**Visit note: supplier of handling units to packing-line builders**

The customer sells handling units to builders of packing and transfer lines, who bolt them over a conveyor. They want a two-axis parallel picking robot. It hangs from the line's frame, moves a tool sideways and up and down, and keeps it level and square to the belt. They would take 100 a year.

**Work**
- Payload 60 kg, gripper included.
- Span 1000 mm across the belt at up to 2 m/s.
- 200 mm of lift over the whole span, with the tool face 870 to 1070 mm below the frame's hanging face.
- Returns to a place within 0.5 mm.
- The load must stay up when power fails.
- Running into the end of travel at top speed with full load may cost small spare parts only.
- A motor must be changeable on the line with the arms in place.

**Room and mass**
- 1450 mm across the belt, 600 mm along it, moving parts included.
- 210 kg at most, for the line builders' hoists.

**Given interfaces**
- Frame: nine M12 bolts from above, three by three, 128 mm apart across the belt and 76 mm along it. Two 10 mm dowels, 128 mm apart, are centred on the middle row.
- Plug: size 16B. The frame offers four M4 threads for it, 256 by 124 mm, 71 mm above the hanging face. The nearer pair is 157 mm in front of the middle row.
- Gripper: ISO 9409-1-100-6-M8.
- Air: 6 bar in 6 mm tube, brought through for the gripper.
- Supply: three-phase 380 V, 3.9 kW. Drives and controller sit in the customer's cabinet.

**Surroundings:** packing halls up to 40 °C, dust and splashes, IP54.

**Cost:** about €10,000 to make, without the cabinet.

**Our means:** machining, grinding, sheet metal, welding, moulding and paint in house or nearby. Foundries, forges, extruders, heat treaters, platers, composite suppliers and the usual drive and bearing houses deliver to us.

# The design

**What the brief asks of one arm**

1. **Load cases.** At the end of the span one leg hangs nearly plumb under a level arm and carries almost the whole payload. With a 380 mm arm that is 60 × 9.81 × 0.38 = 224 N m. The arm's own parts bring it to about 300 N m, an estimate. Lifting the payload at 1 g takes 1180 N × 0.38 m = 448 N m. A jam at peak drive torque sizes most of the pivots.

**Reaching both corners of the field**

2. **Two arms, 380 and 680 mm.** The shoulders are 230 mm apart, so two 179 mm reducer flanges fit side by side. At the far lower corner the far arm swings to 92° below level. A 600 mm forearm would need 108°, past the 102.6° at which the levelling rod's spacers meet the arm. The software range is 94° below to 36° above level. The full span is then reached from 841 to 1091 mm below the hanging face.

**Keeping the plate level without a third motor**

3. **Rods instead of a driven wrist.** A wrist motor would add moving mass, a cable along the links and cost. Instead a rod parallel to each arm holds the elbow bracket upright. Its pivots sit 86 mm out and 155 mm up, a 177 mm lever. At both ends of the range the rod still pulls 177 × sin 25° = 75 mm from the arm's line.

4. **One forearm and one brace a side.** Two hinged forearms would need four parallel hinge axes a side. Here a thick forearm runs on plain hinges and a thin brace on universal joints, which accept small errors. The two stand 110 mm apart across the belt and 85 mm along it. The brace forks are turned 45°, and the braces also resist twisting of the plate. The left leg is the right one turned half a turn, so both use the same pieces.

**Torque, speed and the 600 mm along the belt**

5. **Servo and 50:1 planetary reducer in line.**

| At one arm | Needed | Given |
|---|---|---|
| Continuous torque | 300 N m | 11.5 × 50 × 0.94 = 540 N m |
| Payload at 1 g | 448 N m and the moving parts | 1100 N m peak; reducer 1170 |
| Holding without power | 300 N m | brake 20 × 50 = 1000 N m |
| Elbow speed | 2.2 m/s at most, for 2 m/s across at the plate | 3000 rpm / 50 = 360°/s, 2.4 m/s |

   At 100:1 the elbow would reach only 1.2 m/s. At 25:1 the rated torque would be 270 N m, less than the holding load. From the arm's middle to the encoder's end the drive measures 400 mm. It fits, so no bevel or belt stage is paid for.

6. **Arm on the reducer's own bearing.** A separate shoulder bearing would add a shaft and housing. Eleven M8 at 26 kN on a friction shim (0.4) hold 11 × 26 × 0.4 = 114 kN, or 4570 N m on the 80 mm circle.

**Surviving the end of travel**

7. **Crushable buffers.** Rubber would throw the load back. Four honeycomb buffers, two an arm, are touched 0.25° past the limits and crush at up to 32 kN. The payload brings ½ × 60 × 2² = 120 J, and with the rotor about 200 J. If the drive still pushes, 1100 N m × 13/78 adds 183 J. That is 383 J before the links' own share; a buffer takes 380 J, too little. The arm's thick heel meets it 78 mm from the shoulder.

8. **Ductile iron base, sand cast.** It takes those blows on lugs that grow out of its wall and flange. A weldment would need thick plates joined, stress relieved and machined all the same. One pattern serves 100 a year at less cost.

**Pivots and the load of a jam**

9. **Four kinds of pivot.** Jam loads are estimates, to be tested.
   - Elbow: two taper roller bearings of 27 kN static each, against 15 kN on one.
   - Rod: one sealed needle bearing of 14.6 kN in the eye's middle, against 12.6 kN.
   - Forearm: two sealed ball bearings, 98 mm between centres. Their jam load has yet to be worked out, against about 4.5 kN static each.
   - Brace: needle bearings, 10.6 kN a pair, against 8.5 kN. Thrust washers take force along the fork's axis.

10. **Links of bonded carbon tube.** A forearm tube of 50 × 44 mm weighs 0.4 kg; in steel it would weigh 2.0 kg. The rod tube is loaded most: 12.6 kN on 151 mm² gives 84 MPa, and 4 MPa in its 38 mm bonds, to be pull-tested. The bonding jig sets the length, so there is no adjuster.

11. **Elbow bracket built from plates.** One billet of 184 × 184 × 228 mm would weigh 21 kg, most of it cut away. Two milled cheeks, a floor and a stay use far less, and dowels locate the cheeks.

**Hanging, leads and air**

12. **Nine steel posts** stand 16 mm above the base, so the frame clears the cover's screws by 5 mm.

13. **Nothing electrical on the moving links.** Power, brake and encoder leads run from the 16B connector through a slit rubber plate to keyed plugs, each motor lead with a slack loop. The connector's bracket is screwed to the frame only. Air passes through the drive wall to a fitting behind; the gripper brings its own hose and leads.

14. **A vented sheet cover.** Servos, reducers, plugs and bearings are sealed themselves, so the cover is only a guard. Slots under the motors let air in. Its top is open to the rear, so it slides forward past the cables.

**Making**

- Base: sand cast, milled, painted.
- Arms, cheeks, floors, lugs, tool plate: milled from 6061-T6. Forging dies would not pay at 100 a year.
- Link ends: turned and milled, 6061-T6; brace yokes 7075-T6.
- Rod anchors: milled from C45.
- Brace forks and cross bodies: turned and milled from 42CrMo4.
- Elbow and hinge pins: 42CrMo4, turned and ground. Pins that needles run on: 16MnCr5, hardened and ground.
- Caps, spacers, adapters, posts: turned.
- Cover, carrier, bracket: laser cut and bent; the cover is welded.
- Bought: servos, reducers, bearings, seals, tubes, buffers, connector, fittings, screws.

**Assembly**

1. Bond the links and do all pressing on the bench.
2. Fit posts, reducers, adapters, servos, carrier and buffers to the base.
3. Screw on the rod anchors, then the arms with their elbow brackets.
4. Lay in the rods and push their pins home.
5. Hang forearms and braces; fit the elbow caps that overhang the fork screws last.
6. Raise the tool plate and close the lower hinges.
7. Slide on the cover; fit bracket and connector.
8. Pin each arm to the base and set its encoder zero.

To change a motor, the same pin holds the arm at 23.4° below level. The shaft clamp's screw then faces a port in the adapter.

**Check against the brief**

- Payload 60 kg: met on drive torque, 2 × 300 N m at 1 g and about 100 for the rotor, against 1100; the forearm hinges' jam load is to be worked out, and all jam loads tested.
- Span 1000 mm with 200 mm of lift: met, 250 mm, and the asked heights lie inside it.
- 2 m/s across: met, about 2.2 m/s at the slowest place. Straight up at a quarter of the span it is only about 1.8 m/s.
- Level and square plate: met by the linkage; stiffness to be tested.
- Within 0.5 mm: to be tested. One arcminute of backlash is 0.11 mm at the elbow.
- Load held without power: met, 1000 against 300 N m.
- End-of-travel hit: not yet met. At full motor speed with an empty gripper, or with the other arm in some positions, the rotor may load the reducer with 2000 N m, above its 1650 N m emergency rating, and a reducer is no small spare part. Before release, the buffers in the model that follows need a softer core that keeps this load below 1650 N m and takes the drive's push too, with its force and the rod's room for the deeper crush worked out and tested. The reducer's maker must confirm its output bearing for the hit's 31 kN and 1200 N m of tilt. Backlash is measured after any hit, and the buffer renewed.
- Motor change with arms in place: met once the 10 mm pin is added to the model; it takes 300 N m / 0.105 m = 2.9 kN.
- Room: met, 1310 of 1450 mm across and 510 of 600 mm along the belt.
- Mass: met, 185 of 210 kg.
- Frame, plug, gripper and air interfaces: met in pattern (M12 at 128 × 76 mm, M4 at 256 × 124 mm, ISO 100-6-M8, 6 mm tube). The frame's dowels must bridge the posts' 16 mm gap; the buyer must be asked for their length.
- 380 V, 3.9 kW: missed with both servos at full rating. They give 3.6 kW at their shafts and, at a usual 90%, draw 4.0 kW. The drives must cap their joint power; the cycle's draw is to be tested.
- IP54: to be tested; it rests on the sealed units, not on the cover.
- 40 °C: to be tested. The elbow pin's 0.06 mm press loses under 0.01 mm from 20 °C, but the elbow bearings' 0.02 mm seats lose half.
- 100 a year: needs no dies; machine hours aren't worked out yet.
- €10,000: not costed; quotes and hours must be added up before release. Two motors, the cast base, plate-built brackets and in-line drives serve it.

Still open: the controller must keep the sum of both arm angles between -160° and 60°, or the legs hang near parallel or fold onto the arms, where no buffer guards them. The buyer, whose cabinet holds it, must be asked for a fail-safe limit, or stops be added. One more trade-off: a link bonded out of length can only be replaced.

design.py (build123d, millimetres) builds the pieces and their assembly, and ends with product, the parts list, where each made piece names the folder of its shop programs. Its other words: bodies: what moves as one, the first standing still; joins: how the copies of a body hold; joints: a tree, each at 0 in the pose drawn; loops: pins that close a linkage; couples: gears, screws, belts and cables; cables: drawn only; order: each copy with the way it comes from, and how far; show: about six seconds of the product at work; stands: false if it is held, hung or bolted down; mounted: what a wall, door or bench holds; carries: the load of its use; yearly: how many are made in a year; spec: the ratings, loads, sizes and flows of such a product; drives: what moves each axis; tools: tool points with their payload; tolerances: datums, sizes and fits that matter, by piece. Part 1 of 3:

FILE: design.py
"""Two-axis parallel picking robot, 60 kg, 1000 mm span. It hangs from the frame of a packing line."""

import math
from functools import cache

from build123d import *


# ---------------------------------------------------------------- linkage
SHOULDER_X = 115  # each shoulder from the middle
ARM_L = 380
ARM_ANGLE = -1.8  # as drawn, from level
ARM_RANGE = (-94, 36)  # software limits, from level: 130 degrees, centred in the 146 that the rod's pivots leave the arm (-102.6 to 43.4)
# The controller also keeps the sum of the two angles between -160 and 60, so that the legs neither hang near parallel nor fold onto the arms
OVERTRAVEL = 0.25  # from the limits to the buffers' first touch
# So many whole turns of the motor below the drawn pose, a pin through arm and base sets the encoder's zero and holds the arm while a servo is off;
# the screw of the shaft clamp then faces its port
ZERO_TURNS = 3
LEVER = (86, 155)  # rod pivots from shoulder and elbow: out, up
FOREARM_L = 680
FOREARM_OUT = 122  # upper hinge from the elbow
FOREARM_Y = -30  # the right leg's; the left leg is the same, turned half a turn
PLATE_HINGE_X = 119
BRACE_IN = 110  # brace joints inside the forearm hinges
BRACE_Y = 55
FORK_ANGLE = -45  # first axis of the brace joints, from +x
PIVOT_H = 42  # lugs and forks, from their seat to their axis

# ---------------------------------------------------------------- shop standards
LEAD = 0.5  # lead-in chamfer
PRESS, LIGHT_PRESS, SOFT_PRESS = 0.06, 0.02, 0.08  # interference of a steel pin in its aluminium eye; of a small one; of acetal
SEAT_PRESS, CUP_PRESS = 0.02, 0.03  # of a bearing in its seat; of a drawn cup in aluminium, R7
SLIP, NEEDLE_SLIP = 0.01, 0.005  # off a pin that is pushed home by hand, g6; off one that needles run on, h6
PLAY = 0.03  # off a locating spigot
SIDE_PLAY = 0.2  # each side of a rod's eye and of a cross in its yoke; no link's force lies that way
LIP_SQUEEZE = 0.15  # a small seal's lip stands into its shaft by this share of its section
BOND, TUBE_GAP, VENT_HOLE_D = 0.4, 3, 2  # glue gap on the diameter; room under a tube's end, and the hole that vents it
PITCH = {3: 0.5, 4: 0.7, 6: 1, 8: 1.25, 10: 1.5, 12: 1.75}
TAP_DRILL = {3: 2.5, 4: 3.3, 6: 5, 8: 6.8, 10: 8.5, 12: 10.2}
CLEARANCE = {3: 3.4, 4: 4.5, 6: 6.6, 8: 9, 10: 11}
SOCKET_HEAD = {4: (7, 3), 6: (10, 5), 8: (13, 6), 10: (16, 8)}  # ISO 4762: head, key
SUNK_HEAD = 2.24  # ISO 10642: head over thread diameter
COUNTERBORE_D = 14  # for M8
GRIP = 9.5  # plate left under a counterbored M8 head
M8_DEPTH = 17.5  # thread in cheeks and lugs
DOWEL_D, DOWEL_L, DOWEL_IN = 6, 16, 7  # DOWEL_IN: how far it stands into the piece it locates
# The dowel that clocks an arm, cheek or lug stands in a slot, which points at the spigot or dowel that locates the piece.
DOWEL_FLOAT, SLOT_DEPTH = 1, 7.5  # room at each end of that slot; its depth
BIG_DOWEL_D, PIN_HOLE_D, PIN_HOLE_DEPTH = 8, 10, 15  # pin holes are H7, for the frame's dowels and the zeroing pin
DRILL_POINT = 0.3  # 118 degree point, over the diameter

# ---------------------------------------------------------------- base (origin midway between the shoulders)
DRAFT, CAST_R, STOCK = 1.5, 3, 3
WALL_Y = (-123, -75)  # drive wall
PARTING_Y = sum(WALL_Y) / 2
WALL_X, WALL_Z, WALL_R = 217, (-96, 165), 16
TOP_X, TOP_Y, TOP_Z = 148, (-155, 50), (163, 210)  # ceiling flange
TOP_STOCK = 5.5
NECK_X, NECK_Z = 164, (167, 198)  # seats of the lifting eyes
EYE_Y, EYE_Z, EYE_DEPTH = -140, 182, 20  # the ring turns clear of the wall's shoulder
FOOT_X, FOOT_W = 165, 40  # pads for the cover's lower screws
RIBS, RIB_Z = [(15, 35, 82), (195, 212, 146)], -66  # each side of the reducers: from x, to x, top; the inner ones leave room for a key
PAD_Y, LUG_Y = -35, -4  # face of the anchors' pads; end of the lugs that carry the buffers
STOP_Y, STOP_TOP = -48, 126  # floor of the room for the buffers, and its upper edge under the anchor
ANCHOR_PAD = [(130, 110), (198, 110, 6), (198, 160, 6), (165, 160, 6), (146, 175), (130, 175)]
UPPER_LUG = [(104, 97, 5), (119, 97, 10), (164, 124, 3), (141, 137, 5), (141, 175), (72, 175), (72, TOP_Z[0]), (85, TOP_Z[0], 5)]  # it grows out of the ceiling flange
PAD_EDGE = [(136, 133, 10), (136, 163, 10), (150, 163, 3), (150, 185)]  # where the pad's machining stops beside lug and flange
TONGUE, TONGUE_ROOT_R = [(35, WALL_Z[0]), (35, -54, 6)], 4  # half of the lug between the lower buffers
ZERO_BOSS_D, ZERO_Y = 24, -38
CAP_RELIEF_D, CAP_RELIEF_H = 44, 5
POSTS = [(x, y) for y in (-137, -61, 15) for x in (-128, 0, 128)]
POST_D, POST_BORE, POST_H, POST_SEAT, POST_PRESS = 18, 13, 16, 5, 0.05  # the frame lies on their tops, above the cover's screws; M12 bolts come through them from above
FRAME_DOWELS = [(x, -61) for x in (-64, 64)]
SEAT_Y, SEAT_D = -77, 182  # spot face for the reducer's flange
CAST_BORE_D = 144
CARRIER_SCREWS, CARRIER_WASHER = [(x, 190) for x in (-100, -40, 40, 100)], (6.5, 13.5, 2.5)
EARTH_STUD, EARTH_LUG_T, EARTH_WASHER = (-64, 172), 1, (6.4, 11, 0.7)
M6_DEPTH, M10_DEPTH, M12_DEPTH, BUFFER_DEPTH = 13, 23, 24, 13
AIR_OUTLET, AIR_SEAT_D, AIR_SEAT_H, AIR_DEPTH = (54, 120), 24, 2, 9  # a port in each face of the wall
PORT_THREAD, PORT_PITCH, PORT_DRILL = 9.73, 0.907, 8.8  # G1/8 to ISO 228

# ---------------------------------------------------------------- drive (z from the reducer's output face toward the motor)
RATIO = 50
OUTPUT_D, OUTPUT_PILOT_D, OUTPUT_PILOT_H = 100, 50, 6  # ISO 9409-1-80: a recess of 50 H7
OUTPUT_PCD, OUTPUT_HOLES, OUTPUT_DEPTH, OUTPUT_DOWEL_DEPTH = 80, 12, 17, 11  # hole circle to ISO 9409-1: eleven M8 and an 8 H7
NOSE_D, NOSE_Z = 140, 6
FLANGE_D, FLANGE_T, FLANGE_PCD = 179, 10, 168
SPIGOT_D, SPIGOT_H = 152, 17
REDUCER_D, REDUCER_L = 146, 129
INPUT_PILOT_D, INPUT_PILOT_H, INPUT_PCD = 60, 5, 88
SEAL_D, SEAL_W = 120, 12
ROLLER_D, ROLLER_W, ROLLER_Z = 130, 20, 19
RING_GEAR_D, CARRIER_END = 116, 106
ADAPTER_D, ADAPTER_L, ADAPTER_GRIP, ADAPTER_DEPTH = 165, 40, 17, 16
HUB_D, HUB_Z, CLAMP_AT, CLAMP_SEAT = 52, (6, 22), (17, 14), 5  # the shaft clamp, and x, z of its screw in the adapter
SLIT = 1.5  # the hub is clocked so that its screw faces the port with the arm pinned
PORT_Y, PORT_SEAT_D, PORT_DEPTH = 77, 16, 16  # the way in to that screw
O_RING = (116, 2)
GROOVE_D, GROOVE_H = (115.4, 121), 1.5
SERVO_W, SERVO_FLANGE_T, SERVO_PCD = 130, 12, 145  # 130 mm servo flange: spigot 110, four M8 on 145
SERVO_SPIGOT_D, SERVO_SPIGOT_H = 110, 6
SHAFT_D, SHAFT_L = 22, 55
SERVO_L, BRAKE_L, ENCODER_L, ENCODER_D = 125, 40, 30, 90
STATOR_D, ROTOR_D, STATOR_Z = 112, 64, (26, 112)
POWER_SOCKET, SIGNAL_SOCKET = 23, 16  # M23 x 1 and M16 x 1 circular connectors
SOCKET_Y, SOCKET_THREAD = 72, 8
SOCKET_Z = {"power": 55, "brake": 145, "encoder": 180}
PLUG_AXIS, PLUG_REACH = 26, 45
# A crash buffer crushes with 15 kN at first and 32 kN from 4 mm on, whatever the speed, and is renewed after a hit. The drive's peak torque alone does not crush it.
# That hit puts up to 10 kN in a rod, 7 kN in a brace and 12 kN on an elbow bearing, and 31 kN with 1200 N m of tilt on the reducer's output bearing.
# The rotor's share is then 800 to 1400 N m. At full speed with an empty gripper, or with the other arm within 50 degrees, it comes to as much as 2000 N m, so the reducer's backlash is measured after a hit.
BUFFER_D, BUFFER_LAYERS, BUFFER_STUD = 36, (4, 20, 4), 10  # steel back, aluminium honeycomb, hardened face; length of its M10 stud
BUFFER_NOSE, BUFFER_FLATS = (25, 4), 32  # the core tapers to this diameter over this length; spanner flats on the back
BUFFER_REACH, BUFFER_Y = 78, -26  # along the arm's edge; it meets the arm's heel, 39 from the middle of the output bearing

# ---------------------------------------------------------------- cover and connector
COVER_T = 2
COVER_X, COVER_Z = 222, (-100, 174)
COVER_Y = (-415, -41)  # its depth takes the servos
COVER_R, CHIN_R = 20, 75
HOOD_X, HOOD_Y, HOOD_Z = 163, -158, 212  # the raised top
SHOULDER_CUT = 55  # behind the raised top the band ends so many degrees into its corner, clear of the eyes
WINDOW_X, WINDOW_Y, WINDOW_R = 72, -335, 10  # cable window in the top
TOP_SCREWS = [(x, y) for y in (-330, -230) for x in (-128, 128)]
WING_SCREWS, KEY_HOLE_D = [(x, y) for y in (-342, -218) for x in (-128, 128)], 8  # a key reaches the cover's screws through the bracket's wings
SLEEVE_D, SLEEVE_H = 6, 5
FOOT_HOLE_D = 8  # takes up the error of bending and welding
VENT, VENT_Y, VENT_PITCH, VENT_COUNT = (6, 130), -255, 16, 8  # slots in the bottom, under each servo
CARRIER_T, CARRIER_X, CARRIER_Y, CARRIER_Z, CORNER_R = 4, 145, -385, 181, 5
BRACKET_T, BRACKET_R, BRACKET_X, BRACKET_WEB_X = 4, 4, 154, 80
BRACKET_Y, BRACKET_Z, BRACKET_L = -280, (238, 301), 270
CUTOUT, CUTOUT_R, CONNECTOR_HOLES = (35, 86), 3, (32, 103)  # panel cut-out of a size 16B heavy-duty connector
CONNECTOR_W, CONNECTOR_L, CONNECTOR_FOOT_L = 43, 93, 113
HOUSING_H, HOUSING_FOOT_T, CONNECTOR_HOOD_H = 27, 5, 60
GLAND_THREAD, GLAND_AF, GLAND_H = 32, 44, 24
AIR_X, AIR_D, AIR_H, AIR_STEM = 54, 12, 24, 10
AIR_THREAD, AIR_PITCH = 8, 1
HOSE_D, HOSE_BORE, BARB_L, AIR_BORE = 6, 4, 6, 3
HOSE_NUT_AF, HOSE_NUT_H = 10, 10
FITTING_AF, FITTING_HEX_H, FITTING_D, FITTING_H, FITTING_STEM, FITTING_BORE = 13, 5, 11.8, 16.5, 6, 4.5  # push-in fitting G1/8
FITTING_COLLAR, FITTING_INSERT = 2.5, 17
ENTRY, ENTRY_LIP, ENTRY_LIP_T = (36, 86), 3, 2  # cable entry plate
ENTRY_PLAY, ENTRY_SLIT = 1, 0.3  # the cables slide in it
LOOP_R, LOOP_IN = 30, 45  # each motor cable's slack loop, and where its level run begins
GROMMET_D = 12
CABLE_D = {"power": 10, "brake": 5, "encoder": 7, "earth": 4}
CABLE_WAY = {"power": (8, -264), "brake": (8, -292), "encoder": (8, -308), "earth": (0, -248)}

# ---------------------------------------------------------------- arm and levelling rod
HUB_R, TIP_R = 59, 26
ARM_T, ARM_WASHER = 44, (8.4, 16, 1.6)
CHANNEL_W, CHANNEL_Y = 32, 29  # the rod enters it only past the software limits, and clears its floor with a buffer crushed
HEEL_X, HEEL_H, ARM_SPIGOT_H = 105, 14, 5  # toward the reducer the arm's root is thicker, and meets the buffers
FRICTION_SHIM_T = 0.2  # between heel and output flange, within HEEL_H
CUP_D, ARM_GRIP = 98, 10  # the screws' heads lie in a cup, under the channel
ARM_DOWEL_L = OUTPUT_DOWEL_DEPTH + DOWEL_IN
ZERO_HOLE = (97, -39)
ROD_TUBE = (26, 22)
ROD_SLEEVE_D, ROD_SLEEVE_X, ROD_SOCKET_X = 30, (29, 74), 33
ROD_EYE_R, ROD_EYE_W = 15.5, 25
ROD_BEARING = (15, 21, 20)  # HK1520-2RS, in the eye, over the middle of its pin; it bears 14.6 kN, and the drive's peak torque puts up to 12.6 kN in a rod
ROD_SPACER_D, ROD_SPACER_FLANGE, ROD_SPACER_SPIGOT = 18, (26, 2), 2  # one each side fills the fork; slim where the arm's rails pass
ROD_CAP_D, ROD_CAP_PCD, ROD_CAP_SPIGOT = 43, 34, 1.2
LEVER_R = 24
ANCHOR_CORNERS, ANCHOR_CORNER_R = [(-51, -3), (-51, -17), (-22, -19)], 9.5
ANCHOR_SCREWS, ANCHOR_DOWELS = [(-51, -17), (-35, -8)], [(-50, -2), (-26, -19)]
ANCHOR_DOWEL_D, ANCHOR_DOWEL_L, ANCHOR_DOWEL_LEAD = 10, 30, 2  # hardened, ISO 8734; they keep the anchor from turning under the rod's force
ANCHOR_SLOT_X, ANCHOR_DEPTH = -25, 7.5

# ---------------------------------------------------------------- elbow bracket (origin on the elbow's axis)
FORK_GAP, CHEEK_T = ARM_T + 2, 12
FORK_W = FORK_GAP + 2 * CHEEK_T
ELBOW_R = 31
# The brace hangs outside the elbow's bearings, so the drive's peak torque puts up to 15 kN on one of them; each bears 27 kN.
ELBOW_BEARING, TAPER_CUP_W, TAPER_ANGLE = (20, 42, 15), 12, 14  # 32004 X, two face to face
ELBOW_SEAL, ELBOW_SHIM = (35, 42, 4), (20, 28, 0.5)  # the shims are picked to the measured stack, for 0.05 of preload
ELBOW_SEAT_T = 22  # the cheek round the bearing and its seal
ELBOW_CAP_D, ELBOW_CAP_PCD, CAP_T, CAP_SPIGOT, CAP_RELIEF, ELBOW_CAP_DEPTH = 62, 52, 4, 2.5, 2, 10
ELBOW_EYE_D, COLLAR_D = 36, 39  # the pin is pressed into the arm up to its collar
THROAT_R, BACK_Y = 108, 112  # the cheek's inner arc; where its outer arc begins
BULGE, BULGE_R, BULGE_FOOT_Y = 28, (32, 90), -23
BULGE_EDGE = [(21, 60), (36, 12), (62, -33)]
FOOT_BEVEL = 30
CHEEK_SCREWS, CHEEK_DOWELS = [(72, 21), (132, 21)], [(54, 6), (102, 21)]  # out, and from the inner face
STAY_AT, STAY_D, STAY_SPIGOT_D, STAY_SPIGOT_H = (74, 108), 18, 10, 6
FLOOR_X, FLOOR_W, FLOOR_T, FLOOR_R = (-25, 153), 184, 18, 5
NOTCH_X, NOTCH_W, NOTCH_R = 14, 48, 8.5

# ---------------------------------------------------------------- forearm
FOREARM_TUBE = (50, 44)
END_SLEEVE_D, END_SLEEVE_X, END_SOCKET_X, END_RIM = 58, (42, 92), 46, 2
END_NECK_D, END_NECK_X = 49, (31, 34)
END_BLANK_D, END_BLANK_X = 80, 18
END_EYE_R, END_EYE_W = 30, 50
LUG_R, LUG_W, LUG_L, LUG_GAP, LUG_BASE, LUG_BLEND = 31.5, 50, 102, 54, 9.5, 12
LUG_SCREWS, LUG_DOWELS = [(x, y) for y in (-41, 41) for x in (-17, 17)], [(0, -41), (0, 41)]
HINGE_BEARING = (30, 47, 9)  # 61906 NR
SNAP_RING = (49.8, 0.85, 1.7)  # to ISO 464: outside, thickness, and how far it lies behind the bearing's face
HINGE_CAP_D, HINGE_CAP_T, HINGE_CAP_PCD, HINGE_CAP_ANGLE = 58, 5, 22, 24
HINGE_SPACER_D, SPACER_NOSE_D, SPACER_NOSE_L = 46.6, 35, 2  # the lug's bore keeps it centred until the pin is in
HINGE_DEPTH = 9
NIP = 0.6  # the pin is so much shorter than the stack that its caps clamp

# ---------------------------------------------------------------- brace
BRACE_TUBE = (30, 26)
YOKE_SLEEVE_D, YOKE_SLEEVE_X, YOKE_SOCKET_X, YOKE_RIM = 35, (51, 92), 54, 1
YOKE_TIP_R, YOKE_WAIST, YOKE_BASE_W, YOKE_BASE_SPAN, YOKE_BASE_T = 10, (24, 8), 26, 49, 7
YOKE_FLAT_X, YOKE_WINDOW, YOKE_ROOT_GAP, YOKE_ROOT_R = 10, (15, 28), 37, 4.5  # the ears are thick round their bearings; where the window opens, and its width
FORK_D, FORK_T, EAR_GAP, FORK_EAR_R = 74, 5, 42, 11
FORK_EDGE_R, FORK_ROOT_R = 1, 3
FORK_BEVEL = 2.5  # the ears' inner edges make room for the yoke at the flattest slope
FORK_FOOT_D, FORK_FOOT_H, FORK_FOOT_PLAY, FORK_RELIEF = 50, 6, 0.06, 0.2  # it stands on the floor of a recess, its disc just clear
FORK_DOWEL, FORK_DOWEL_L = (0, -17), 12
# A brace carries 1.4 kN with the payload at 1 g, and up to 8.5 kN at the drive's peak torque. Needles take what lies across an axis (10.6 kN a pair), and washers the rest.
CROSS_BEARING, CROSS_BEARING_IN = (10, 14, 14), 0.2  # HK1014-2RS, flush with its ear outside, and so far under the washer
NEEDLE_SEAL_W = 2  # one inside each end of a sealed cup
THRUST_WASHER, END_PLAY = (10.1, 20, 1.5), 0.05
CROSS_D, CROSS_FLATS = 20, 13.7
CROSS_EYE_D = 9.97  # H6, for pins of js5: the press alone holds them
CROSS_CAP_D, CROSS_CAP_T, CROSS_DEPTH = 12.6, 2.5, 7.5

# ---------------------------------------------------------------- tool plate
PLATE_L, PLATE_W, PLATE_T, PLATE_R = 310, 190, 22, 10
FORK_SCREW_SEAT_D = 22
TOOL_PCD, TOOL_PILOT_D, TOOL_PILOT_H, TOOL_DEPTH, TOOL_DOWEL_DEPTH = 100, 63, 6, 16, 10  # ISO 9409-1-100-6-M8


# ================================================================ sizes that follow
def polar(radius, angle, centre=(0, 0)):
    return (centre[0] + radius * math.cos(math.radians(angle)), centre[1] + radius * math.sin(math.radians(angle)))


def ring_of(pcd, count, start=0, centre=(0, 0)):
    return [polar(pcd / 2, start + 360 * k / count, centre) for k in range(count)]


def both_hands(points):
    return [(side * x, z) for side in (1, -1) for x, z in points]


def buffer_seat(angle, way):
    """The middle of the seat of a buffer that the arm's edge meets past this angle, and the angle that it faces."""
    edge = angle + way * (OVERTRAVEL - math.degrees(math.asin((HUB_R - TIP_R) / ARM_L)))
    return polar(HUB_R + sum(BUFFER_LAYERS), edge + 90 * way, polar(BUFFER_REACH, edge, (SHOULDER_X, 0))), edge - 90 * way


ELBOW_X, ELBOW_RISE = polar(ARM_L, ARM_ANGLE, (SHOULDER_X, 0))
FLOOR_Z = -ELBOW_R - FLOOR_T  # underside, from the elbow
FOREARM_ANGLE = math.degrees(math.acos((ELBOW_X + FOREARM_OUT - PLATE_HINGE_X) / FOREARM_L))
ELBOW_Z = PLATE_T + 2 * PIVOT_H + FOREARM_L * math.sin(math.radians(FOREARM_ANGLE)) - FLOOR_Z  # heights count from the tool face
SHOULDER_Z = ELBOW_Z - ELBOW_RISE
ANCHOR_AT = (SHOULDER_X + LEVER[0], LEVER[1])
BUFFER_SEATS = [buffer_seat(*stop) for stop in zip(ARM_RANGE, (-1, 1))]
ZERO_ANGLE = ARM_ANGLE - ZERO_TURNS * 360 / RATIO
ZERO_AT = polar(ZERO_HOLE[1], ZERO_ANGLE + 90, polar(ZERO_HOLE[0], ZERO_ANGLE, (SHOULDER_X, 0)))
AIR_SEATS_Y = (WALL_Y[0] + AIR_SEAT_H, WALL_Y[1] - AIR_SEAT_H)
HOSE_NUT_Z = (-BRACKET_T - HOSE_NUT_H, -BRACKET_T)
SHOULDERS_AT = both_hands([(SHOULDER_X, 0)])
BOSS_Z = ARM_T / 2 + HEEL_H  # from the arm's middle to the reducer's output face
HEEL_Z = BOSS_Z - FRICTION_SHIM_T
FLANGE_Z = -SEAT_Y - BOSS_Z - FLANGE_T
FLANGE_SCREWS = ring_of(FLANGE_PCD, 12, 15)
BASE_REDUCER_SCREWS = [p for centre in SHOULDERS_AT for p in ring_of(FLANGE_PCD, 12, 15, centre)]
BASE_ANCHOR_SCREWS = both_hands([(ANCHOR_AT[0] + x, ANCHOR_AT[1] + z) for x, z in ANCHOR_SCREWS])
BASE_ANCHOR_DOWELS = both_hands([(ANCHOR_AT[0] + x, ANCHOR_AT[1] + z) for x, z in ANCHOR_DOWELS])
FEET = both_hands([(FOOT_X, PARTING_Y)])
FOOT_Z = COVER_Z[0] + COVER_T
ARM_DOWEL, *ARM_SCREWS = ring_of(OUTPUT_PCD, OUTPUT_HOLES)
ADAPTER_SCREWS, SERVO_SCREWS = ring_of(INPUT_PCD, 4), ring_of(SERVO_PCD, 4, 45)
ELBOW_CAP_SCREWS, ROD_CAP_SCREWS, HINGE_CAP_SCREWS = ring_of(ELBOW_CAP_PCD, 4), ring_of(ROD_CAP_PCD, 4), ring_of(HINGE_CAP_PCD, 4)
CONNECTOR_SCREWS = [(x * CONNECTOR_HOLES[0] / 2, y * CONNECTOR_HOLES[1] / 2) for y in (-1, 1) for x in (-1, 1)]
BULGE_ANGLE = math.degrees(math.acos(1 - BULGE / sum(BULGE_R)))
BULGE_TOP_Y = sum(BULGE_R) * math.sin(math.radians(BULGE_ANGLE))
CHEEK_SLOT_ANGLE = math.degrees(math.atan2(CHEEK_DOWELS[1][1] - CHEEK_DOWELS[0][1], CHEEK_DOWELS[1][0] - CHEEK_DOWELS[0][0]))
FLOOR_CHEEK_SCREWS = [(x, side * (FORK_GAP / 2 + z)) for side in (-1, 1) for x, z in CHEEK_SCREWS]
FLOOR_CHEEK_DOWELS = [(x, side * (FORK_GAP / 2 + z)) for side in (-1, 1) for x, z in CHEEK_DOWELS]
FLOOR_LUG_SCREWS = [(FOREARM_OUT + x, FOREARM_Y + y) for x, y in LUG_SCREWS]
FLOOR_LUG_DOWELS = [(FOREARM_OUT + x, FOREARM_Y + y) for x, y in LUG_DOWELS]
FLOOR_FORK = (FOREARM_OUT - BRACE_IN, BRACE_Y)
FLOOR_FORK_DOWEL = polar(-FORK_DOWEL[1], FORK_ANGLE + 90, FLOOR_FORK)
PLATE_LUG_SCREWS = [(s * (PLATE_HINGE_X + x), s * (FOREARM_Y + y)) for s in (1, -1) for x, y in LUG_SCREWS]
PLATE_LUG_DOWELS = [(s * (PLATE_HINGE_X + x), s * (FOREARM_Y + y)) for s in (1, -1) for x, y in LUG_DOWELS]
PLATE_FORKS = [(s * (PLATE_HINGE_X - BRACE_IN), s * BRACE_Y) for s in (1, -1)]
PLATE_FORK_DOWELS = [polar(s * FORK_DOWEL[1], FORK_ANGLE + 90, at) for s, at in zip((1, -1), PLATE_FORKS)]
PLATE_SINK = PLATE_T - FLOOR_T  # the fork screws sit this much deeper in the plate
TOOL_SCREWS, TOOL_DOWEL = ring_of(TOOL_PCD, 6), polar(TOOL_PCD / 2, 30)
ELBOW_PIN_D, HINGE_PIN_D = ELBOW_BEARING[0] - SLIP, HINGE_BEARING[0] - SLIP
ROD_PIN_D, CROSS_PIN_D = ROD_BEARING[0] - NEEDLE_SLIP, CROSS_BEARING[0] - NEEDLE_SLIP
ELBOW_SEAT_D, HINGE_SEAT_D, FORK_SEAT_D = (size[1] - SEAT_PRESS for size in (ELBOW_BEARING, HINGE_BEARING, CROSS_BEARING))
ROD_SEAT_D, YOKE_SEAT_D = (size[1] - CUP_PRESS for size in (ROD_BEARING, CROSS_BEARING))
DOWEL_SEAT_D, ANCHOR_DOWEL_SEAT_D = (d - LIGHT_PRESS for d in (DOWEL_D, ANCHOR_DOWEL_D))
ELBOW_FACE_Z = FORK_GAP / 2 + ELBOW_SEAT_T  # under the elbow's caps
CAP_SEAT_Z = ELBOW_FACE_Z - CAP_SPIGOT  # outer face of the elbow bearings
ELBOW_SHOULDER_Z = CAP_SEAT_Z - ELBOW_BEARING[2] - ELBOW_SHIM[2]
ROD_PIN_Z = FORK_W / 2 - ROD_CAP_SPIGOT
ROD_SPACER_L = (FORK_GAP - ROD_EYE_W) / 2 - SIDE_PLAY
HINGE_FACE_Z = LUG_L / 2 + SNAP_RING[1] + SNAP_RING[2]  # outer face of the forearm bearings
HINGE_PIN_Z = HINGE_FACE_Z - NIP / 2
HINGE_SPACER_L = HINGE_FACE_Z - HINGE_BEARING[2] - END_EYE_W / 2  # faced to the measured stack
EAR_Z, EAR_T = EAR_GAP / 2, CROSS_BEARING[2] + CROSS_BEARING_IN  # inner face of a fork's ear; thickness of all ears
YOKE_GAP = CROSS_FLATS + 2 * (THRUST_WASHER[2] + SIDE_PLAY)
FORK_SPAN, YOKE_SPAN = EAR_GAP + 2 * EAR_T, YOKE_GAP + 2 * EAR_T
CROSS_Z = EAR_Z - THRUST_WASHER[2] - END_PLAY
STUB_Z = (CROSS_PIN_D / 2, FORK_SPAN / 2 + CROSS_BEARING_IN)  # it stops on the short pin
CHIN = (COVER_Y[0] + CHIN_R, COVER_Z[0] + CHIN_R)  # centre of the cover's lower front curve, in y and z
CORNER_X = COVER_X - COVER_R
VENTS = both_hands([(SHOULDER_X + VENT_PITCH * (k - (VENT_COUNT - 1) / 2), VENT_Y) for k in range(VENT_COUNT)])


# ================================================================ features
UP, DOWN, FRONT, REAR, RIGHT, LEFT = (0, 0, 1), (0, 0, -1), (0, -1, 0), (0, 1, 0), (1, 0, 0), (-1, 0, 0)
ON_FACE = (Align.CENTER, Align.CENTER, Align.MIN)


def spots(out, level, points):
    """Points on the face that looks toward out; each gives the two other coordinates."""
    k = [abs(v) for v in out].index(1)
    return [(*p[:k], level, *p[k:]) for p in points]


def facing(out, level, points=((0, 0),)):
    return [Location(Plane(p, z_dir=out)) for p in spots(out, level, points)]


def turned(profile, axis=Axis.Z):
    """A body of revolution: (radius, z) about Z, or (x, radius) about X."""
    with BuildPart() as body:
        with BuildSketch(Plane.XZ):
            with BuildLine():
                Polyline(*profile, close=True)
            make_face()
        revolve(axis=axis)
    return body.part


def cut_at(places, cutter):
    with Locations(*places):
        add(cutter, mode=Mode.SUBTRACT)


def drill_depth(d, depth):
    """Depth at full diameter of the core hole under a blind thread."""
    return depth + 2 * PITCH[d]


def plain_hole(d, depth):
    return turned([(0, 0), (d / 2, 0), (d / 2, -depth), (0, -depth)])


def tapped_hole(d, depth):
    r, deep = TAP_DRILL[d] / 2, drill_depth(d, depth)
    return turned([(0, 0), (d / 2, 0), (d / 2, -depth), (r, -depth), (r, -deep), (0, -deep - 2 * r * DRILL_POINT)])


def seat(d, depth, through=False):
    """A bored or reamed hole with its lead-in; a through one has a lead-in at each end."""
    far = [(d / 2, LEAD - depth), (d / 2 + LEAD, -depth)] if through else [(d / 2, -depth)]
    return turned([(0, 0), (d / 2 + LEAD, 0), (d / 2, -LEAD), *far, (0, -depth)])


def dowel_hole(d, depth):
    return turned([(0, 0), (d / 2 + LEAD, 0), (d / 2, -LEAD), (d / 2, -depth - 1), (0, -depth - 1 - d * DRILL_POINT)])


def dowel_slot(d, angle=0):
    """Its flanks fit the dowel, H7; it has a lead-in all round."""
    with BuildPart() as slot:
        with BuildSketch():
            SlotCenterToCenter(2 * DOWEL_FLOAT, d, rotation=angle)
        extrude(amount=-SLOT_DEPTH)
        with BuildSketch():
            SlotCenterToCenter(2 * DOWEL_FLOAT, d + 2 * LEAD, rotation=angle)
        extrude(amount=-LEAD, taper=45)
    return slot.part


def counterbored_hole(depth, grip=GRIP):
    big, small = COUNTERBORE_D / 2, CLEARANCE[8] / 2
    return turned([(0, 0), (big, 0), (big, grip - depth), (small, grip - depth), (small, -depth), (0, -depth)])


def countersunk_hole(d, depth):
    big, small = SUNK_HEAD * d / 2, CLEARANCE[d] / 2
    return turned([(0, 0), (big, 0), (small, small - big), (small, -depth), (0, -depth)])


def ring(bore, outer, z0, z1):
    return turned([(bore / 2, z0), (outer / 2, z0), (outer / 2, z1), (bore / 2, z1)])


def block(xs, ys, zs):
    return Solid.make_box(abs(xs[1] - xs[0]), abs(ys[1] - ys[0]), abs(zs[1] - zs[0]), Plane((min(xs), min(ys), min(zs))))


def belt(circles):
    """The outline of a belt that runs anticlockwise round circles (centre, radius)."""
    normals = []
    for (a, ra), (b, rb) in zip(circles, circles[1:] + circles[:1]):
        normals.append(math.degrees(math.atan2(b[1] - a[1], b[0] - a[0]) - math.acos((ra - rb) / math.dist(a, b))))
    with BuildSketch() as outline:
        with BuildLine():
            for k, (centre, r) in enumerate(circles):
                following, r_next = circles[(k + 1) % len(circles)]
                CenterArc(centre, r, normals[k - 1], (normals[k] - normals[k - 1]) % 360)
                Line(polar(r, normals[k], centre), polar(r_next, normals[k], following))
        make_face()
    return outline.sketch


def rounded(corners):
    """A polygon of corners (x, y) or (x, y, radius)."""
    with BuildSketch() as outline:
        with BuildLine():
            Polyline(*[c[:2] for c in corners], close=True)
        make_face()
        for c in corners:
            if len(c) == 3:
                fillet(outline.vertices().sort_by_distance((*c[:2], 0))[0], c[2])
    face = outline.face()
    return face if face.normal_at().Z > 0 else -face


def mirrored(half):
    """The corners of a symmetric outline from those of its right half."""
    return half + [(-c[0], *c[1:]) for c in reversed(half)]


# ================================================================ base
def drafted(corners, to_y):
    """A part of the casting, drawn from the parting to the plane to_y."""
    parting = Plane.XZ.offset(-PARTING_Y)
    prism = Solid.extrude(parting * rounded(corners), (0, -abs(to_y - PARTING_Y), 0))
    part = prism.draft(prism.faces() - prism.faces().filter_by(Plane.XZ), parting, DRAFT)
    return part if to_y < PARTING_Y else part.mirror(parting)


def buffer_places():
    return [Location(Plane((s * x, BUFFER_Y, z), x_dir=REAR, z_dir=(s * polar(1, angle)[0], 0, polar(1, angle)[1]))) for s in (1, -1) for (x, z), angle in BUFFER_SEATS]


def on_upper_seat(along):
    """A point in the plane of the upper buffer's seat, so far outward from its middle."""
    at, angle = BUFFER_SEATS[1]
    return polar(along, angle + 90, at)


def pad_outline():
    """What is machined down to the anchor's pad: the room before the upper buffer's seat, and the room for the anchor."""
    start = on_upper_seat(-BUFFER_D)
    return rounded([start, on_upper_seat(BUFFER_D / 2), *PAD_EDGE, (WALL_X, PAD_EDGE[-1][1]), (WALL_X, start[1])])


def stop_outline():
    """What is machined deeper, for the upper buffer."""
    (_, z), angle = BUFFER_SEATS[1]
    start, corner = on_upper_seat(-BUFFER_D), on_upper_seat((STOP_TOP - z) / polar(1, angle + 90)[1])
    return rounded([start, (*corner, PAD_EDGE[0][2]), (WALL_X, STOP_TOP), (WALL_X, start[1])])


@cache
def base_casting():
    """The base as it leaves the sand, without its two cored openings."""
    low, high, top = *WALL_Z, TOP_Z[1] + TOP_STOCK
    neck, foot = NECK_X + STOCK + 1, FOOT_Z - STOCK - 1
    ear = [(neck, NECK_Z[1], 5), (TOP_X, NECK_Z[1]), (TOP_X, top, 6)]
    wall = mirrored([(FOOT_X - FOOT_W / 2 - 6, low), (FOOT_X - FOOT_W / 2, foot), (FOOT_X + FOOT_W / 2, foot), (FOOT_X + FOOT_W / 2 + 6, low),
                     (WALL_X, low, WALL_R), (WALL_X, high, WALL_R), (neck, high, 2), *ear])
    flange = mirrored([(TOP_X, TOP_Z[0], 6), (TOP_X, top, 6)])
    eared_flange = mirrored([(TOP_X, TOP_Z[0], 6), (TOP_X + 6, NECK_Z[0] + 2, 6), (neck, NECK_Z[0] + 2), *ear])
    ribs = [[(x0, RIB_Z, 6), (x1, RIB_Z, 6), (x1, z1, 6), (x0, z1, 6)] for x0, x1, z1 in RIBS]
    high = ZERO_Y + STOCK - PARTING_Y
    boss = Solid.make_cone(ZERO_BOSS_D / 2, ZERO_BOSS_D / 2 - high * math.tan(math.radians(DRAFT)), high, Plane((ZERO_AT[0], PARTING_Y, ZERO_AT[1]), z_dir=REAR))
    with BuildPart() as casting:
        add([drafted(wall, y) for y in WALL_Y])
        add([drafted(eared_flange, TOP_Y[0] - STOCK), drafted(flange, TOP_Y[1])])
        for corners, to_y in (*[(rib, TOP_Y[0] - STOCK) for rib in ribs], (ANCHOR_PAD, PAD_Y + STOCK), (UPPER_LUG, LUG_Y)):
            part = drafted(corners, to_y)
            add([part, part.mirror(Plane.YZ)])
        add([boss, boss.mirror(Plane.YZ), drafted(mirrored(TONGUE), LUG_Y)])
        for y in WALL_Y:
            rim = drafted(wall, y).faces().filter_by(Plane.XZ).sort_by_distance((0, y, 0))[0].outer_wire()
            fillet([e for e in casting.edges().filter_by(Plane.XZ) if abs(e.center().Y - y) < 0.01 and rim.distance_to(e @ 0.5) > 0.1], CAST_R)
        # the root of each ear
        x, z, r = TOP_X, NECK_Z[1], CAST_R + 1
        for y in (TOP_Y[0] - STOCK, WALL_Y[1]):
            root = drafted([(x - r, z - r), (x + 2 * r, z - r), (x + 2 * r, z), (x, z, CAST_R), (x, z + 2 * r), (x - r, z + 2 * r)], y)
            add([root, root.mirror(Plane.YZ)])
    return casting.part


def make_base():
    far = 300
    with BuildPart() as base:
        add(base_casting())
        # machined faces: ceiling, front, pads, feet and the seats of the lifting eyes
        add([block((-far, far), (-far, far), (TOP_Z[1], far)), block((-far, far), (-far, TOP_Y[0]), (-far, far))], mode=Mode.SUBTRACT)
        add(block((-far, far), (-far, far), (-far, FOOT_Z)), mode=Mode.SUBTRACT)
        for outline, y in ((pad_outline(), PAD_Y), (stop_outline(), STOP_Y)):
            room = Solid.extrude(Plane.XZ.offset(-y) * outline, (0, far, 0))
            add([room, room.mirror(Plane.YZ)], mode=Mode.SUBTRACT)
        flank = rounded([(STOP_Y - BUFFER_Y, 0, TONGUE_ROOT_R), (far, 0), (far, BUFFER_D), (STOP_Y - BUFFER_Y, BUFFER_D)])
        cut_at(buffer_places()[::2], Solid.extrude(Plane.XZ.offset(BUFFER_D) * flank, (0, 2 * BUFFER_D, 0)))
        add([block((s * NECK_X, s * far), (-far, far), (NECK_Z[0], far)) for s in (1, -1)], mode=Mode.SUBTRACT)
        # posts and the frame's dowels
        cut_at(facing(UP, TOP_Z[1], POSTS), seat(POST_D, POST_SEAT))
        cut_at(facing(UP, TOP_Z[1] - POST_SEAT, POSTS), tapped_hole(12, M12_DEPTH))
        cut_at(facing(UP, TOP_Z[1], FRAME_DOWELS), dowel_hole(PIN_HOLE_D, PIN_HOLE_DEPTH))
        # reducer seats, H7
        cut_at(facing(REAR, WALL_Y[1] + CAST_R, SHOULDERS_AT), plain_hole(SEAT_D, WALL_Y[1] + CAST_R - SEAT_Y))
        cut_at(facing(REAR, SEAT_Y, SHOULDERS_AT), seat(SPIGOT_D, SEAT_Y - WALL_Y[0] + CAST_R))
        cut_at(facing(REAR, SEAT_Y, BASE_REDUCER_SCREWS), tapped_hole(6, M6_DEPTH))
        # anchors, buffers, zeroing pins and the air's way through the wall
        cut_at(facing(REAR, PAD_Y, both_hands([ANCHOR_AT])), plain_hole(CAP_RELIEF_D, CAP_RELIEF_H))
        cut_at(facing(REAR, PAD_Y, BASE_ANCHOR_SCREWS), tapped_hole(10, M10_DEPTH))
        cut_at(facing(REAR, PAD_Y, BASE_ANCHOR_DOWELS), dowel_hole(ANCHOR_DOWEL_SEAT_D, ANCHOR_DOWEL_L - DOWEL_IN))
        cut_at(buffer_places(), tapped_hole(10, BUFFER_DEPTH))
        cut_at(facing(FRONT, ZERO_Y, both_hands([ZERO_AT])), plain_hole(ZERO_BOSS_D, 2 * STOCK))
        cut_at(facing(REAR, ZERO_Y, both_hands([ZERO_AT])), dowel_hole(PIN_HOLE_D, PIN_HOLE_DEPTH))
        for out, wall_y, seat_y in zip((FRONT, REAR), WALL_Y, AIR_SEATS_Y):
            cut_at(facing(out, wall_y, [AIR_OUTLET]), plain_hole(AIR_SEAT_D, AIR_SEAT_H))
            cut_at(facing(out, seat_y, [AIR_OUTLET]), plain_hole(PORT_THREAD, AIR_DEPTH))
        cut_at(facing(REAR, WALL_Y[1], [AIR_OUTLET]), plain_hole(PORT_DRILL, WALL_Y[1] - WALL_Y[0]))
        # carrier, earth stud, cover and lifting eyes
        cut_at(facing(FRONT, TOP_Y[0], CARRIER_SCREWS + [EARTH_STUD]), tapped_hole(6, M6_DEPTH))
        cut_at(facing(DOWN, FOOT_Z, FEET), tapped_hole(6, M6_DEPTH))
        cut_at(facing(RIGHT, NECK_X, [(EYE_Y, EYE_Z)]) + facing(LEFT, -NECK_X, [(EYE_Y, EYE_Z)]), tapped_hole(10, EYE_DEPTH))
    return base.part


def post_profile():
    r, bore = (POST_D + POST_PRESS) / 2, POST_BORE / 2
    return [(bore, -POST_SEAT), (r - LEAD, -POST_SEAT), (r, LEAD - POST_SEAT), (r, POST_H - 0.3), (r - 0.3, POST_H), (bore, POST_H)]


def make_mounting_post():
    return turned(post_profile())


def adapter_profile():
    bore, recess, r, floor = INPUT_PILOT_D / 2, SERVO_SPIGOT_D / 2, ADAPTER_D / 2, ADAPTER_L - SERVO_SPIGOT_H - 1
    return [(bore + LEAD, 0), (r - 1, 0), (r, 1), (r, ADAPTER_L - 1), (r - 1, ADAPTER_L), (recess + LEAD, ADAPTER_L), (recess, ADAPTER_L - LEAD),
            (recess, floor), (bore, floor), (bore, LEAD)]


def make_motor_adapter():
    with BuildPart() as adapter:
        add(turned(adapter_profile()))
        add(ring(*GROOVE_D, ADAPTER_L - GROOVE_H, ADAPTER_L), mode=Mode.SUBTRACT)
        cut_at(facing(UP, ADAPTER_L, ADAPTER_SCREWS), counterbored_hole(ADAPTER_L, ADAPTER_GRIP))
        cut_at(facing(UP, ADAPTER_L, SERVO_SCREWS), tapped_hole(8, ADAPTER_DEPTH))
        cut_at(facing(REAR, ADAPTER_D / 2, [CLAMP_AT]), plain_hole(PORT_SEAT_D, ADAPTER_D / 2 - PORT_Y))
        cut_at(facing(REAR, PORT_Y, [CLAMP_AT]), plain_hole(12, PORT_DEPTH))
        cut_at(facing(REAR, PORT_Y, [CLAMP_AT]), plain_hole(TAP_DRILL[12], PORT_Y))
    return adapter.part


def anchor_outline():
    return belt([((0, 0), LEVER_R), *[(p, ANCHOR_CORNER_R) for p in ANCHOR_CORNERS]])


def make_rod_anchor():
    """A clevis for the rod's inner eye. Turned over, it serves the other side."""
    with BuildPart() as anchor:
        extrude(anchor_outline(), FORK_W / 2, both=True)
        add(block((ANCHOR_SLOT_X, FORK_W), (-FORK_W, FORK_W), (-FORK_GAP / 2, FORK_GAP / 2)), mode=Mode.SUBTRACT)
        cut_at(facing(UP, FORK_W / 2), seat(ROD_BEARING[0], FORK_W, through=True))
        cut_at(facing(UP, FORK_W / 2, ANCHOR_SCREWS), plain_hole(CLEARANCE[10], FORK_W))
        for out in (UP, DOWN):
            cut_at(facing(out, out[2] * FORK_W / 2, ROD_CAP_SCREWS), tapped_hole(3, ANCHOR_DEPTH))
            cut_at(facing(out, out[2] * FORK_W / 2, ANCHOR_DOWELS), dowel_hole(ANCHOR_DOWEL_D, DOWEL_IN))
    return anchor.part


# ================================================================ cover, carrier and connector bracket
def chin_seam(steps=8):
    """The weld seam where the band's lower corner meets the front's curve: (angle round the corner, angle round the curve)."""
    ratio = math.sqrt((COVER_R - COVER_T) / (CHIN_R - COVER_T))
    turns = [math.pi / 2 * k / steps for k in range(steps + 1)]
    return [(a, 2 * math.asin(ratio * math.sin(a / 2))) for a in turns]


def band_side(inset):
    """The right half of the band's section, on its outside (0) or inside."""
    return [(COVER_X - inset, COVER_Z[0] + inset, COVER_R - inset), (COVER_X - inset, COVER_Z[1] - inset, COVER_R - inset),
            (HOOD_X - inset, COVER_Z[1] - inset, COVER_T + inset), (HOOD_X - inset, HOOD_Z)]


def make_cover_band():
    """Bottom, sides and shoulders in one strip. The front is welded to it corner to corner."""
    inner, corner_z, far = CHIN_R - COVER_T, COVER_Z[0] + COVER_R, COVER_Y[0] - 5
    with BuildPart() as band:
        section = rounded(mirrored(band_side(0))) - rounded(mirrored(band_side(COVER_T)))
        extrude(Plane.XZ.offset(-COVER_Y[1]) * section, COVER_Y[1] - COVER_Y[0] - COVER_T, dir=FRONT)
        # the front edge follows the curve of the chin
        with BuildSketch(Plane.YZ) as chin:
            with Locations((far, corner_z)):
                Rectangle(CHIN[0] - far, CHIN[1] - corner_z, align=Align.MIN)
            with Locations(CHIN):
                Circle(inner, mode=Mode.SUBTRACT)
        extrude(amount=COVER_X + 5, both=True, mode=Mode.SUBTRACT)
        add(block((-CORNER_X, CORNER_X), (far, CHIN[0]), (COVER_Z[0] - 5, corner_z)), mode=Mode.SUBTRACT)
        radii = (COVER_R - 2 * COVER_T, COVER_R + COVER_T)
        slices = [Wire.make_polygon([(CORNER_X + r * math.sin(a), y, corner_z - r * math.cos(a))
                                     for r, y in ((radii[0], far), (radii[1], far), (radii[1], CHIN[0] - inner * math.sin(b)), (radii[0], CHIN[0] - inner * math.sin(b)))])
                  for a, b in chin_seam()]
        # the shoulders and the raised top stop short of the base
        centre = (CORNER_X, COVER_Z[1] - COVER_R)
        gap = rounded([centre, polar(2 * COVER_R, SHOULDER_CUT, centre), (CORNER_X, HOOD_Z + 5), (HOOD_X - 5, HOOD_Z + 5), (HOOD_X - 5, centre[1])])
        for cutter in (Solid.make_loft(slices), Solid.extrude(Plane.XZ.offset(-HOOD_Y) * gap, (0, -HOOD_Y, 0))):
            add([cutter, cutter.mirror(Plane.YZ)], mode=Mode.SUBTRACT)
        cut_at(facing(DOWN, COVER_Z[0], FEET), plain_hole(FOOT_HOLE_D, COVER_T))
        with BuildSketch(Plane.XY.offset(COVER_Z[0])):
            with Locations(*VENTS):
                SlotOverall(VENT[1], VENT[0], rotation=90)
        extrude(amount=COVER_T, mode=Mode.SUBTRACT)
    return band.part

def make_cover_front():
    """Front, chin and top in one sheet."""
    inner, wide, top = CHIN_R - COVER_T, COVER_X + 2, HOOD_X - COVER_T
    with BuildPart() as front:
        outside = rounded([(HOOD_Y, HOOD_Z), (COVER_Y[0], HOOD_Z, 2 * COVER_T), (COVER_Y[0], COVER_Z[0], CHIN_R), (HOOD_Y, COVER_Z[0])])
        y0, z0, z1 = COVER_Y[0] + COVER_T, COVER_Z[0] + COVER_T, HOOD_Z - COVER_T
        inside = rounded([(HOOD_Y, z1), (y0, z1, COVER_T), (y0, z0, inner), (HOOD_Y, z0)])
        extrude(Plane.YZ * (outside - inside), wide, both=True)
        add(block((-wide, wide), (CHIN[0], 0), (COVER_Z[0] - 5, 0)), mode=Mode.SUBTRACT)
        # its edges follow the inside of the band
        seam, radii, r = chin_seam(), (inner - COVER_T, CHIN_R + COVER_T), COVER_R - COVER_T
        slices = [Wire.make_polygon([(x, CHIN[0] - k * math.sin(b), CHIN[1] - k * math.cos(b))
                                     for k, x in ((radii[0], wide + 2), (radii[1], wide + 2), (radii[1], CORNER_X + r * math.sin(a)), (radii[0], CORNER_X + r * math.sin(a)))])
                  for a, b in seam]
        corner = Solid.make_loft(slices)
        add([corner, corner.mirror(Plane.YZ)], mode=Mode.SUBTRACT)
        limit = rounded(mirrored([(COVER_X - COVER_T, COVER_Z[0] - 5), *band_side(COVER_T)[1:3], (top, HOOD_Z + 5)]))
        extrude(Plane.XZ * limit, -COVER_Y[0] + 5, dir=FRONT, mode=Mode.INTERSECT)
        window = rounded(mirrored([(WINDOW_X, WINDOW_Y, WINDOW_R), (WINDOW_X, 0)]))
        extrude(Plane.XY.offset(HOOD_Z) * window, COVER_T, dir=DOWN, mode=Mode.SUBTRACT)
        cut_at(facing(UP, HOOD_Z, TOP_SCREWS), plain_hole(CLEARANCE[4], COVER_T))
    return front.part


def make_cover_carrier():
    """Carries the cover's top and guides the cables."""
    y, z, t = TOP_Y[0], TOP_Z[1], CARRIER_T
    with BuildPart() as carrier:
        section = rounded([(CARRIER_Y, z), (y, z, 2 * t), (y, CARRIER_Z), (y - t, CARRIER_Z), (y - t, z - t, t), (CARRIER_Y, z - t)])
        extrude(Plane.YZ * section, CARRIER_X, both=True)
        fillet(carrier.edges().filter_by(Axis.Z).group_by(Axis.Y)[0], CORNER_R)
        with BuildSketch(Plane.XY.offset(z)):
            with Locations((0, BRACKET_Y)):
                RectangleRounded(*ENTRY, CORNER_R)
            with Locations((AIR_X, BRACKET_Y)):
                Circle(GROMMET_D / 2)
        extrude(amount=-t, mode=Mode.SUBTRACT)
        cut_at(facing(UP, z, TOP_SCREWS), plain_hole(4, t))
        cut_at(facing(REAR, y, CARRIER_SCREWS), plain_hole(CLEARANCE[6], t))
    return carrier.part


def make_connector_bracket():
    """It touches nothing of the robot: its wings are screwed onto the user's frame. It is strapped to the cover for shipping."""
    (low, high), t, r, web = BRACKET_Z, BRACKET_T, BRACKET_R, BRACKET_WEB_X
    with BuildPart() as bracket:
        half = [(web, low, r + t), (web, high - t, r), (BRACKET_X, high - t), (BRACKET_X, high), (web - t, high, r + t), (web - t, low + t, r)]
        extrude(Plane.XZ.offset(-BRACKET_Y) * rounded(mirrored(half)), BRACKET_L / 2, both=True)
        with BuildSketch(Plane.XY.offset(low)):
            with Locations((0, BRACKET_Y)):
                RectangleRounded(*CUTOUT, CUTOUT_R)
        extrude(amount=t, mode=Mode.SUBTRACT)
        cut_at(facing(UP, low + t, [(x, BRACKET_Y + y) for x, y in CONNECTOR_SCREWS]), plain_hole(4, t))
        cut_at(facing(UP, low + t, [(AIR_X, BRACKET_Y)]), plain_hole(AIR_THREAD, t))
        cut_at(facing(UP, high, WING_SCREWS), plain_hole(CLEARANCE[4], t))
        cut_at(facing(UP, high, TOP_SCREWS), plain_hole(KEY_HOLE_D, t))
    return bracket.part


# ================================================================ arm and elbow bracket
def arm_outline():
    return belt([((0, 0), HUB_R), ((ARM_L, 0), TIP_R)])


def make_upper_arm():
    """The right arm: z points to the reducer, y to the rod."""
    half, r, tip = ARM_T / 2, (OUTPUT_PILOT_D - PLAY) / 2, BOSS_Z + ARM_SPIGOT_H
    with BuildPart() as arm:
        extrude(Plane.XY.offset(-half) * arm_outline(), half + HEEL_Z, dir=UP)
        add(block((HEEL_X, 2 * ARM_L), (-HUB_R, HUB_R), (half, HEEL_Z)), mode=Mode.SUBTRACT)
        add(turned([(0, HEEL_Z), (r, HEEL_Z), (r, tip - LEAD), (r - LEAD, tip), (0, tip)]))
        add(block((-HUB_R, ARM_L), (CHANNEL_Y, 2 * HUB_R), (-CHANNEL_W / 2, CHANNEL_W / 2)), mode=Mode.SUBTRACT)
        cut_at(facing(DOWN, -half), plain_hole(CUP_D, half + BOSS_Z - ARM_GRIP))
        cut_at(facing(UP, HEEL_Z, ARM_SCREWS), plain_hole(CLEARANCE[8], ARM_GRIP))
        cut_at([Pos(*ARM_DOWEL, HEEL_Z)], dowel_slot(BIG_DOWEL_D))
        cut_at(facing(UP, half, [(ARM_L, 0)]), seat(ELBOW_EYE_D, ARM_T, through=True))
        cut_at(facing(UP, HEEL_Z, [ZERO_HOLE]), seat(PIN_HOLE_D, half + HEEL_Z, through=True))
    return arm.part


def make_left_upper_arm():
    with BuildPart() as arm:
        add(mirror(make_upper_arm(), Plane.XZ, mode=Mode.PRIVATE))
    return arm.part


def cheek_outline():
    throat_x = LEVER[0] - LEVER_R - THROAT_R
    throat_y = math.sqrt((THROAT_R + ELBOW_R) ** 2 - throat_x**2)
    joint = polar(ELBOW_R, math.degrees(math.atan2(throat_y, throat_x)))
    inner, outer = LEVER[0] - LEVER_R, LEVER[0] + LEVER_R
    with BuildSketch() as outline:
        with BuildLine():
            Polyline((0, -ELBOW_R), (FLOOR_X[1], -ELBOW_R), (FLOOR_X[1], BULGE_FOOT_Y))
            TangentArc((outer, BACK_Y), (FLOOR_X[1], BULGE_FOOT_Y), tangent=(0, -1))
            Line((outer, BACK_Y), (outer, LEVER[1]))
            CenterArc(LEVER, LEVER_R, 0, 180)
            Line((inner, LEVER[1]), (inner, throat_y))
            TangentArc((inner, throat_y), joint, tangent=(0, -1))
            ThreePointArc(joint, (-ELBOW_R, 0), (0, -ELBOW_R))
        make_face()
    return outline.sketch


def cheek_recess():
    """Round the elbow's cap the cheek stays a flat plate."""
    top, _, foot = BULGE_EDGE
    with BuildSketch() as recess:
        with BuildLine():
            ThreePointArc(*BULGE_EDGE)
            Polyline(foot, (-2 * ELBOW_R, foot[1]), (-2 * ELBOW_R, top[1]), top)
        make_face()
    return recess.sketch


def make_forearm_cheek():
    """x outward, y up, z from the inner face. It swells in an S-curve toward the floor."""
    thick, high = CHEEK_T + BULGE, LEVER[1] + LEVER_R + 1
    turn = polar(BULGE_R[1], 90 - BULGE_ANGLE, (0, thick - BULGE_R[1]))
    bevel = (BULGE_FOOT_Y + ELBOW_R) * math.tan(math.radians(FOOT_BEVEL))
    with BuildPart() as cheek:
        extrude(cheek_outline(), thick, dir=UP)
        with BuildSketch(Plane.YZ):
            with BuildLine():
                Polyline((0, thick), (BULGE_FOOT_Y, thick), (-ELBOW_R, thick - bevel), (-ELBOW_R, 0), (high, 0), (high, CHEEK_T), (BULGE_TOP_Y, CHEEK_T))
                TangentArc((BULGE_TOP_Y, CHEEK_T), turn, tangent=(-1, 0))
                TangentArc((0, thick), turn, tangent=(1, 0))
            make_face()
        extrude(amount=2 * FLOOR_X[1], both=True, mode=Mode.INTERSECT)
        extrude(Plane.XY.offset(ELBOW_SEAT_T) * cheek_recess(), thick, dir=UP, mode=Mode.SUBTRACT)
        cut_at(facing(DOWN, 0), seat(ELBOW_SEAT_D, ELBOW_SEAT_T, through=True))
        cut_at(facing(DOWN, 0, [LEVER]), seat(ROD_BEARING[0], CHEEK_T, through=True))
        cut_at(facing(UP, ELBOW_SEAT_T, ELBOW_CAP_SCREWS), tapped_hole(4, ELBOW_CAP_DEPTH))
        cut_at(facing(DOWN, 0, ring_of(ROD_CAP_PCD, 4, 0, LEVER)), plain_hole(3, CHEEK_T))
        cut_at(facing(DOWN, 0, [STAY_AT]), seat(STAY_SPIGOT_D, STAY_SPIGOT_H + 1))
        cut_at(facing(FRONT, -ELBOW_R, CHEEK_SCREWS), tapped_hole(8, M8_DEPTH))
        cut_at(facing(FRONT, -ELBOW_R, CHEEK_DOWELS[:1]), dowel_hole(DOWEL_D, DOWEL_IN))
        cut_at([Plane.XZ.offset(ELBOW_R).location * Pos(*CHEEK_DOWELS[1])], dowel_slot(DOWEL_D, CHEEK_SLOT_ANGLE))
    return cheek.part


def make_brace_cheek():
    with BuildPart() as cheek:
        add(mirror(make_forearm_cheek(), Plane.XY, mode=Mode.PRIVATE))
    return cheek.part


def stay_half(spigot_d):
    """From the middle of one end to the body."""
    r, end = spigot_d / 2, FORK_GAP / 2 + STAY_SPIGOT_H
    return [(0, end), (r - LEAD, end), (r, end - LEAD), (r, FORK_GAP / 2), (STAY_D / 2 - LEAD, FORK_GAP / 2), (STAY_D / 2, FORK_GAP / 2 - LEAD)]


def make_cheek_stay():
    """It is pressed into the forearm cheek; the brace cheek slides onto it."""
    return turned(stay_half(STAY_SPIGOT_D + LIGHT_PRESS) + [(r, -z) for r, z in reversed(stay_half(STAY_SPIGOT_D - PLAY))])


def floor_outline():
    (x0, x1), y, n = FLOOR_X, FLOOR_W / 2, NOTCH_W / 2
    return rounded([(x0, -y, FLOOR_R), (x1, -y, FLOOR_R), (x1, y, FLOOR_R), (x0, y, FLOOR_R), (x0, n), (NOTCH_X, n, NOTCH_R), (NOTCH_X, -n, NOTCH_R), (x0, -n)])


def make_elbow_floor():
    """Underside on z = 0. The raised arm dips into its notch."""
    with BuildPart() as floor:
        extrude(floor_outline(), FLOOR_T)
        cut_at(facing(DOWN, 0, FLOOR_CHEEK_SCREWS), counterbored_hole(FLOOR_T))
        cut_at(facing(UP, FLOOR_T, FLOOR_LUG_SCREWS), counterbored_hole(FLOOR_T))
        cut_at(facing(UP, FLOOR_T, FLOOR_CHEEK_DOWELS) + facing(DOWN, 0, FLOOR_LUG_DOWELS), dowel_hole(DOWEL_SEAT_D, DOWEL_L - DOWEL_IN))
        cut_at(facing(DOWN, 0, [FLOOR_FORK]), seat(FORK_FOOT_D, FORK_FOOT_H))
        cut_at(facing(DOWN, FORK_FOOT_H, [FLOOR_FORK_DOWEL]), dowel_hole(DOWEL_D, FORK_DOWEL_L / 2))
        cut_at(facing(UP, FLOOR_T, [FLOOR_FORK]), countersunk_hole(8, FLOOR_T))
    return floor.part


def plate_outline():
    return rounded(mirrored([(PLATE_L / 2, -PLATE_W / 2, PLATE_R), (PLATE_L / 2, PLATE_W / 2, PLATE_R)]))
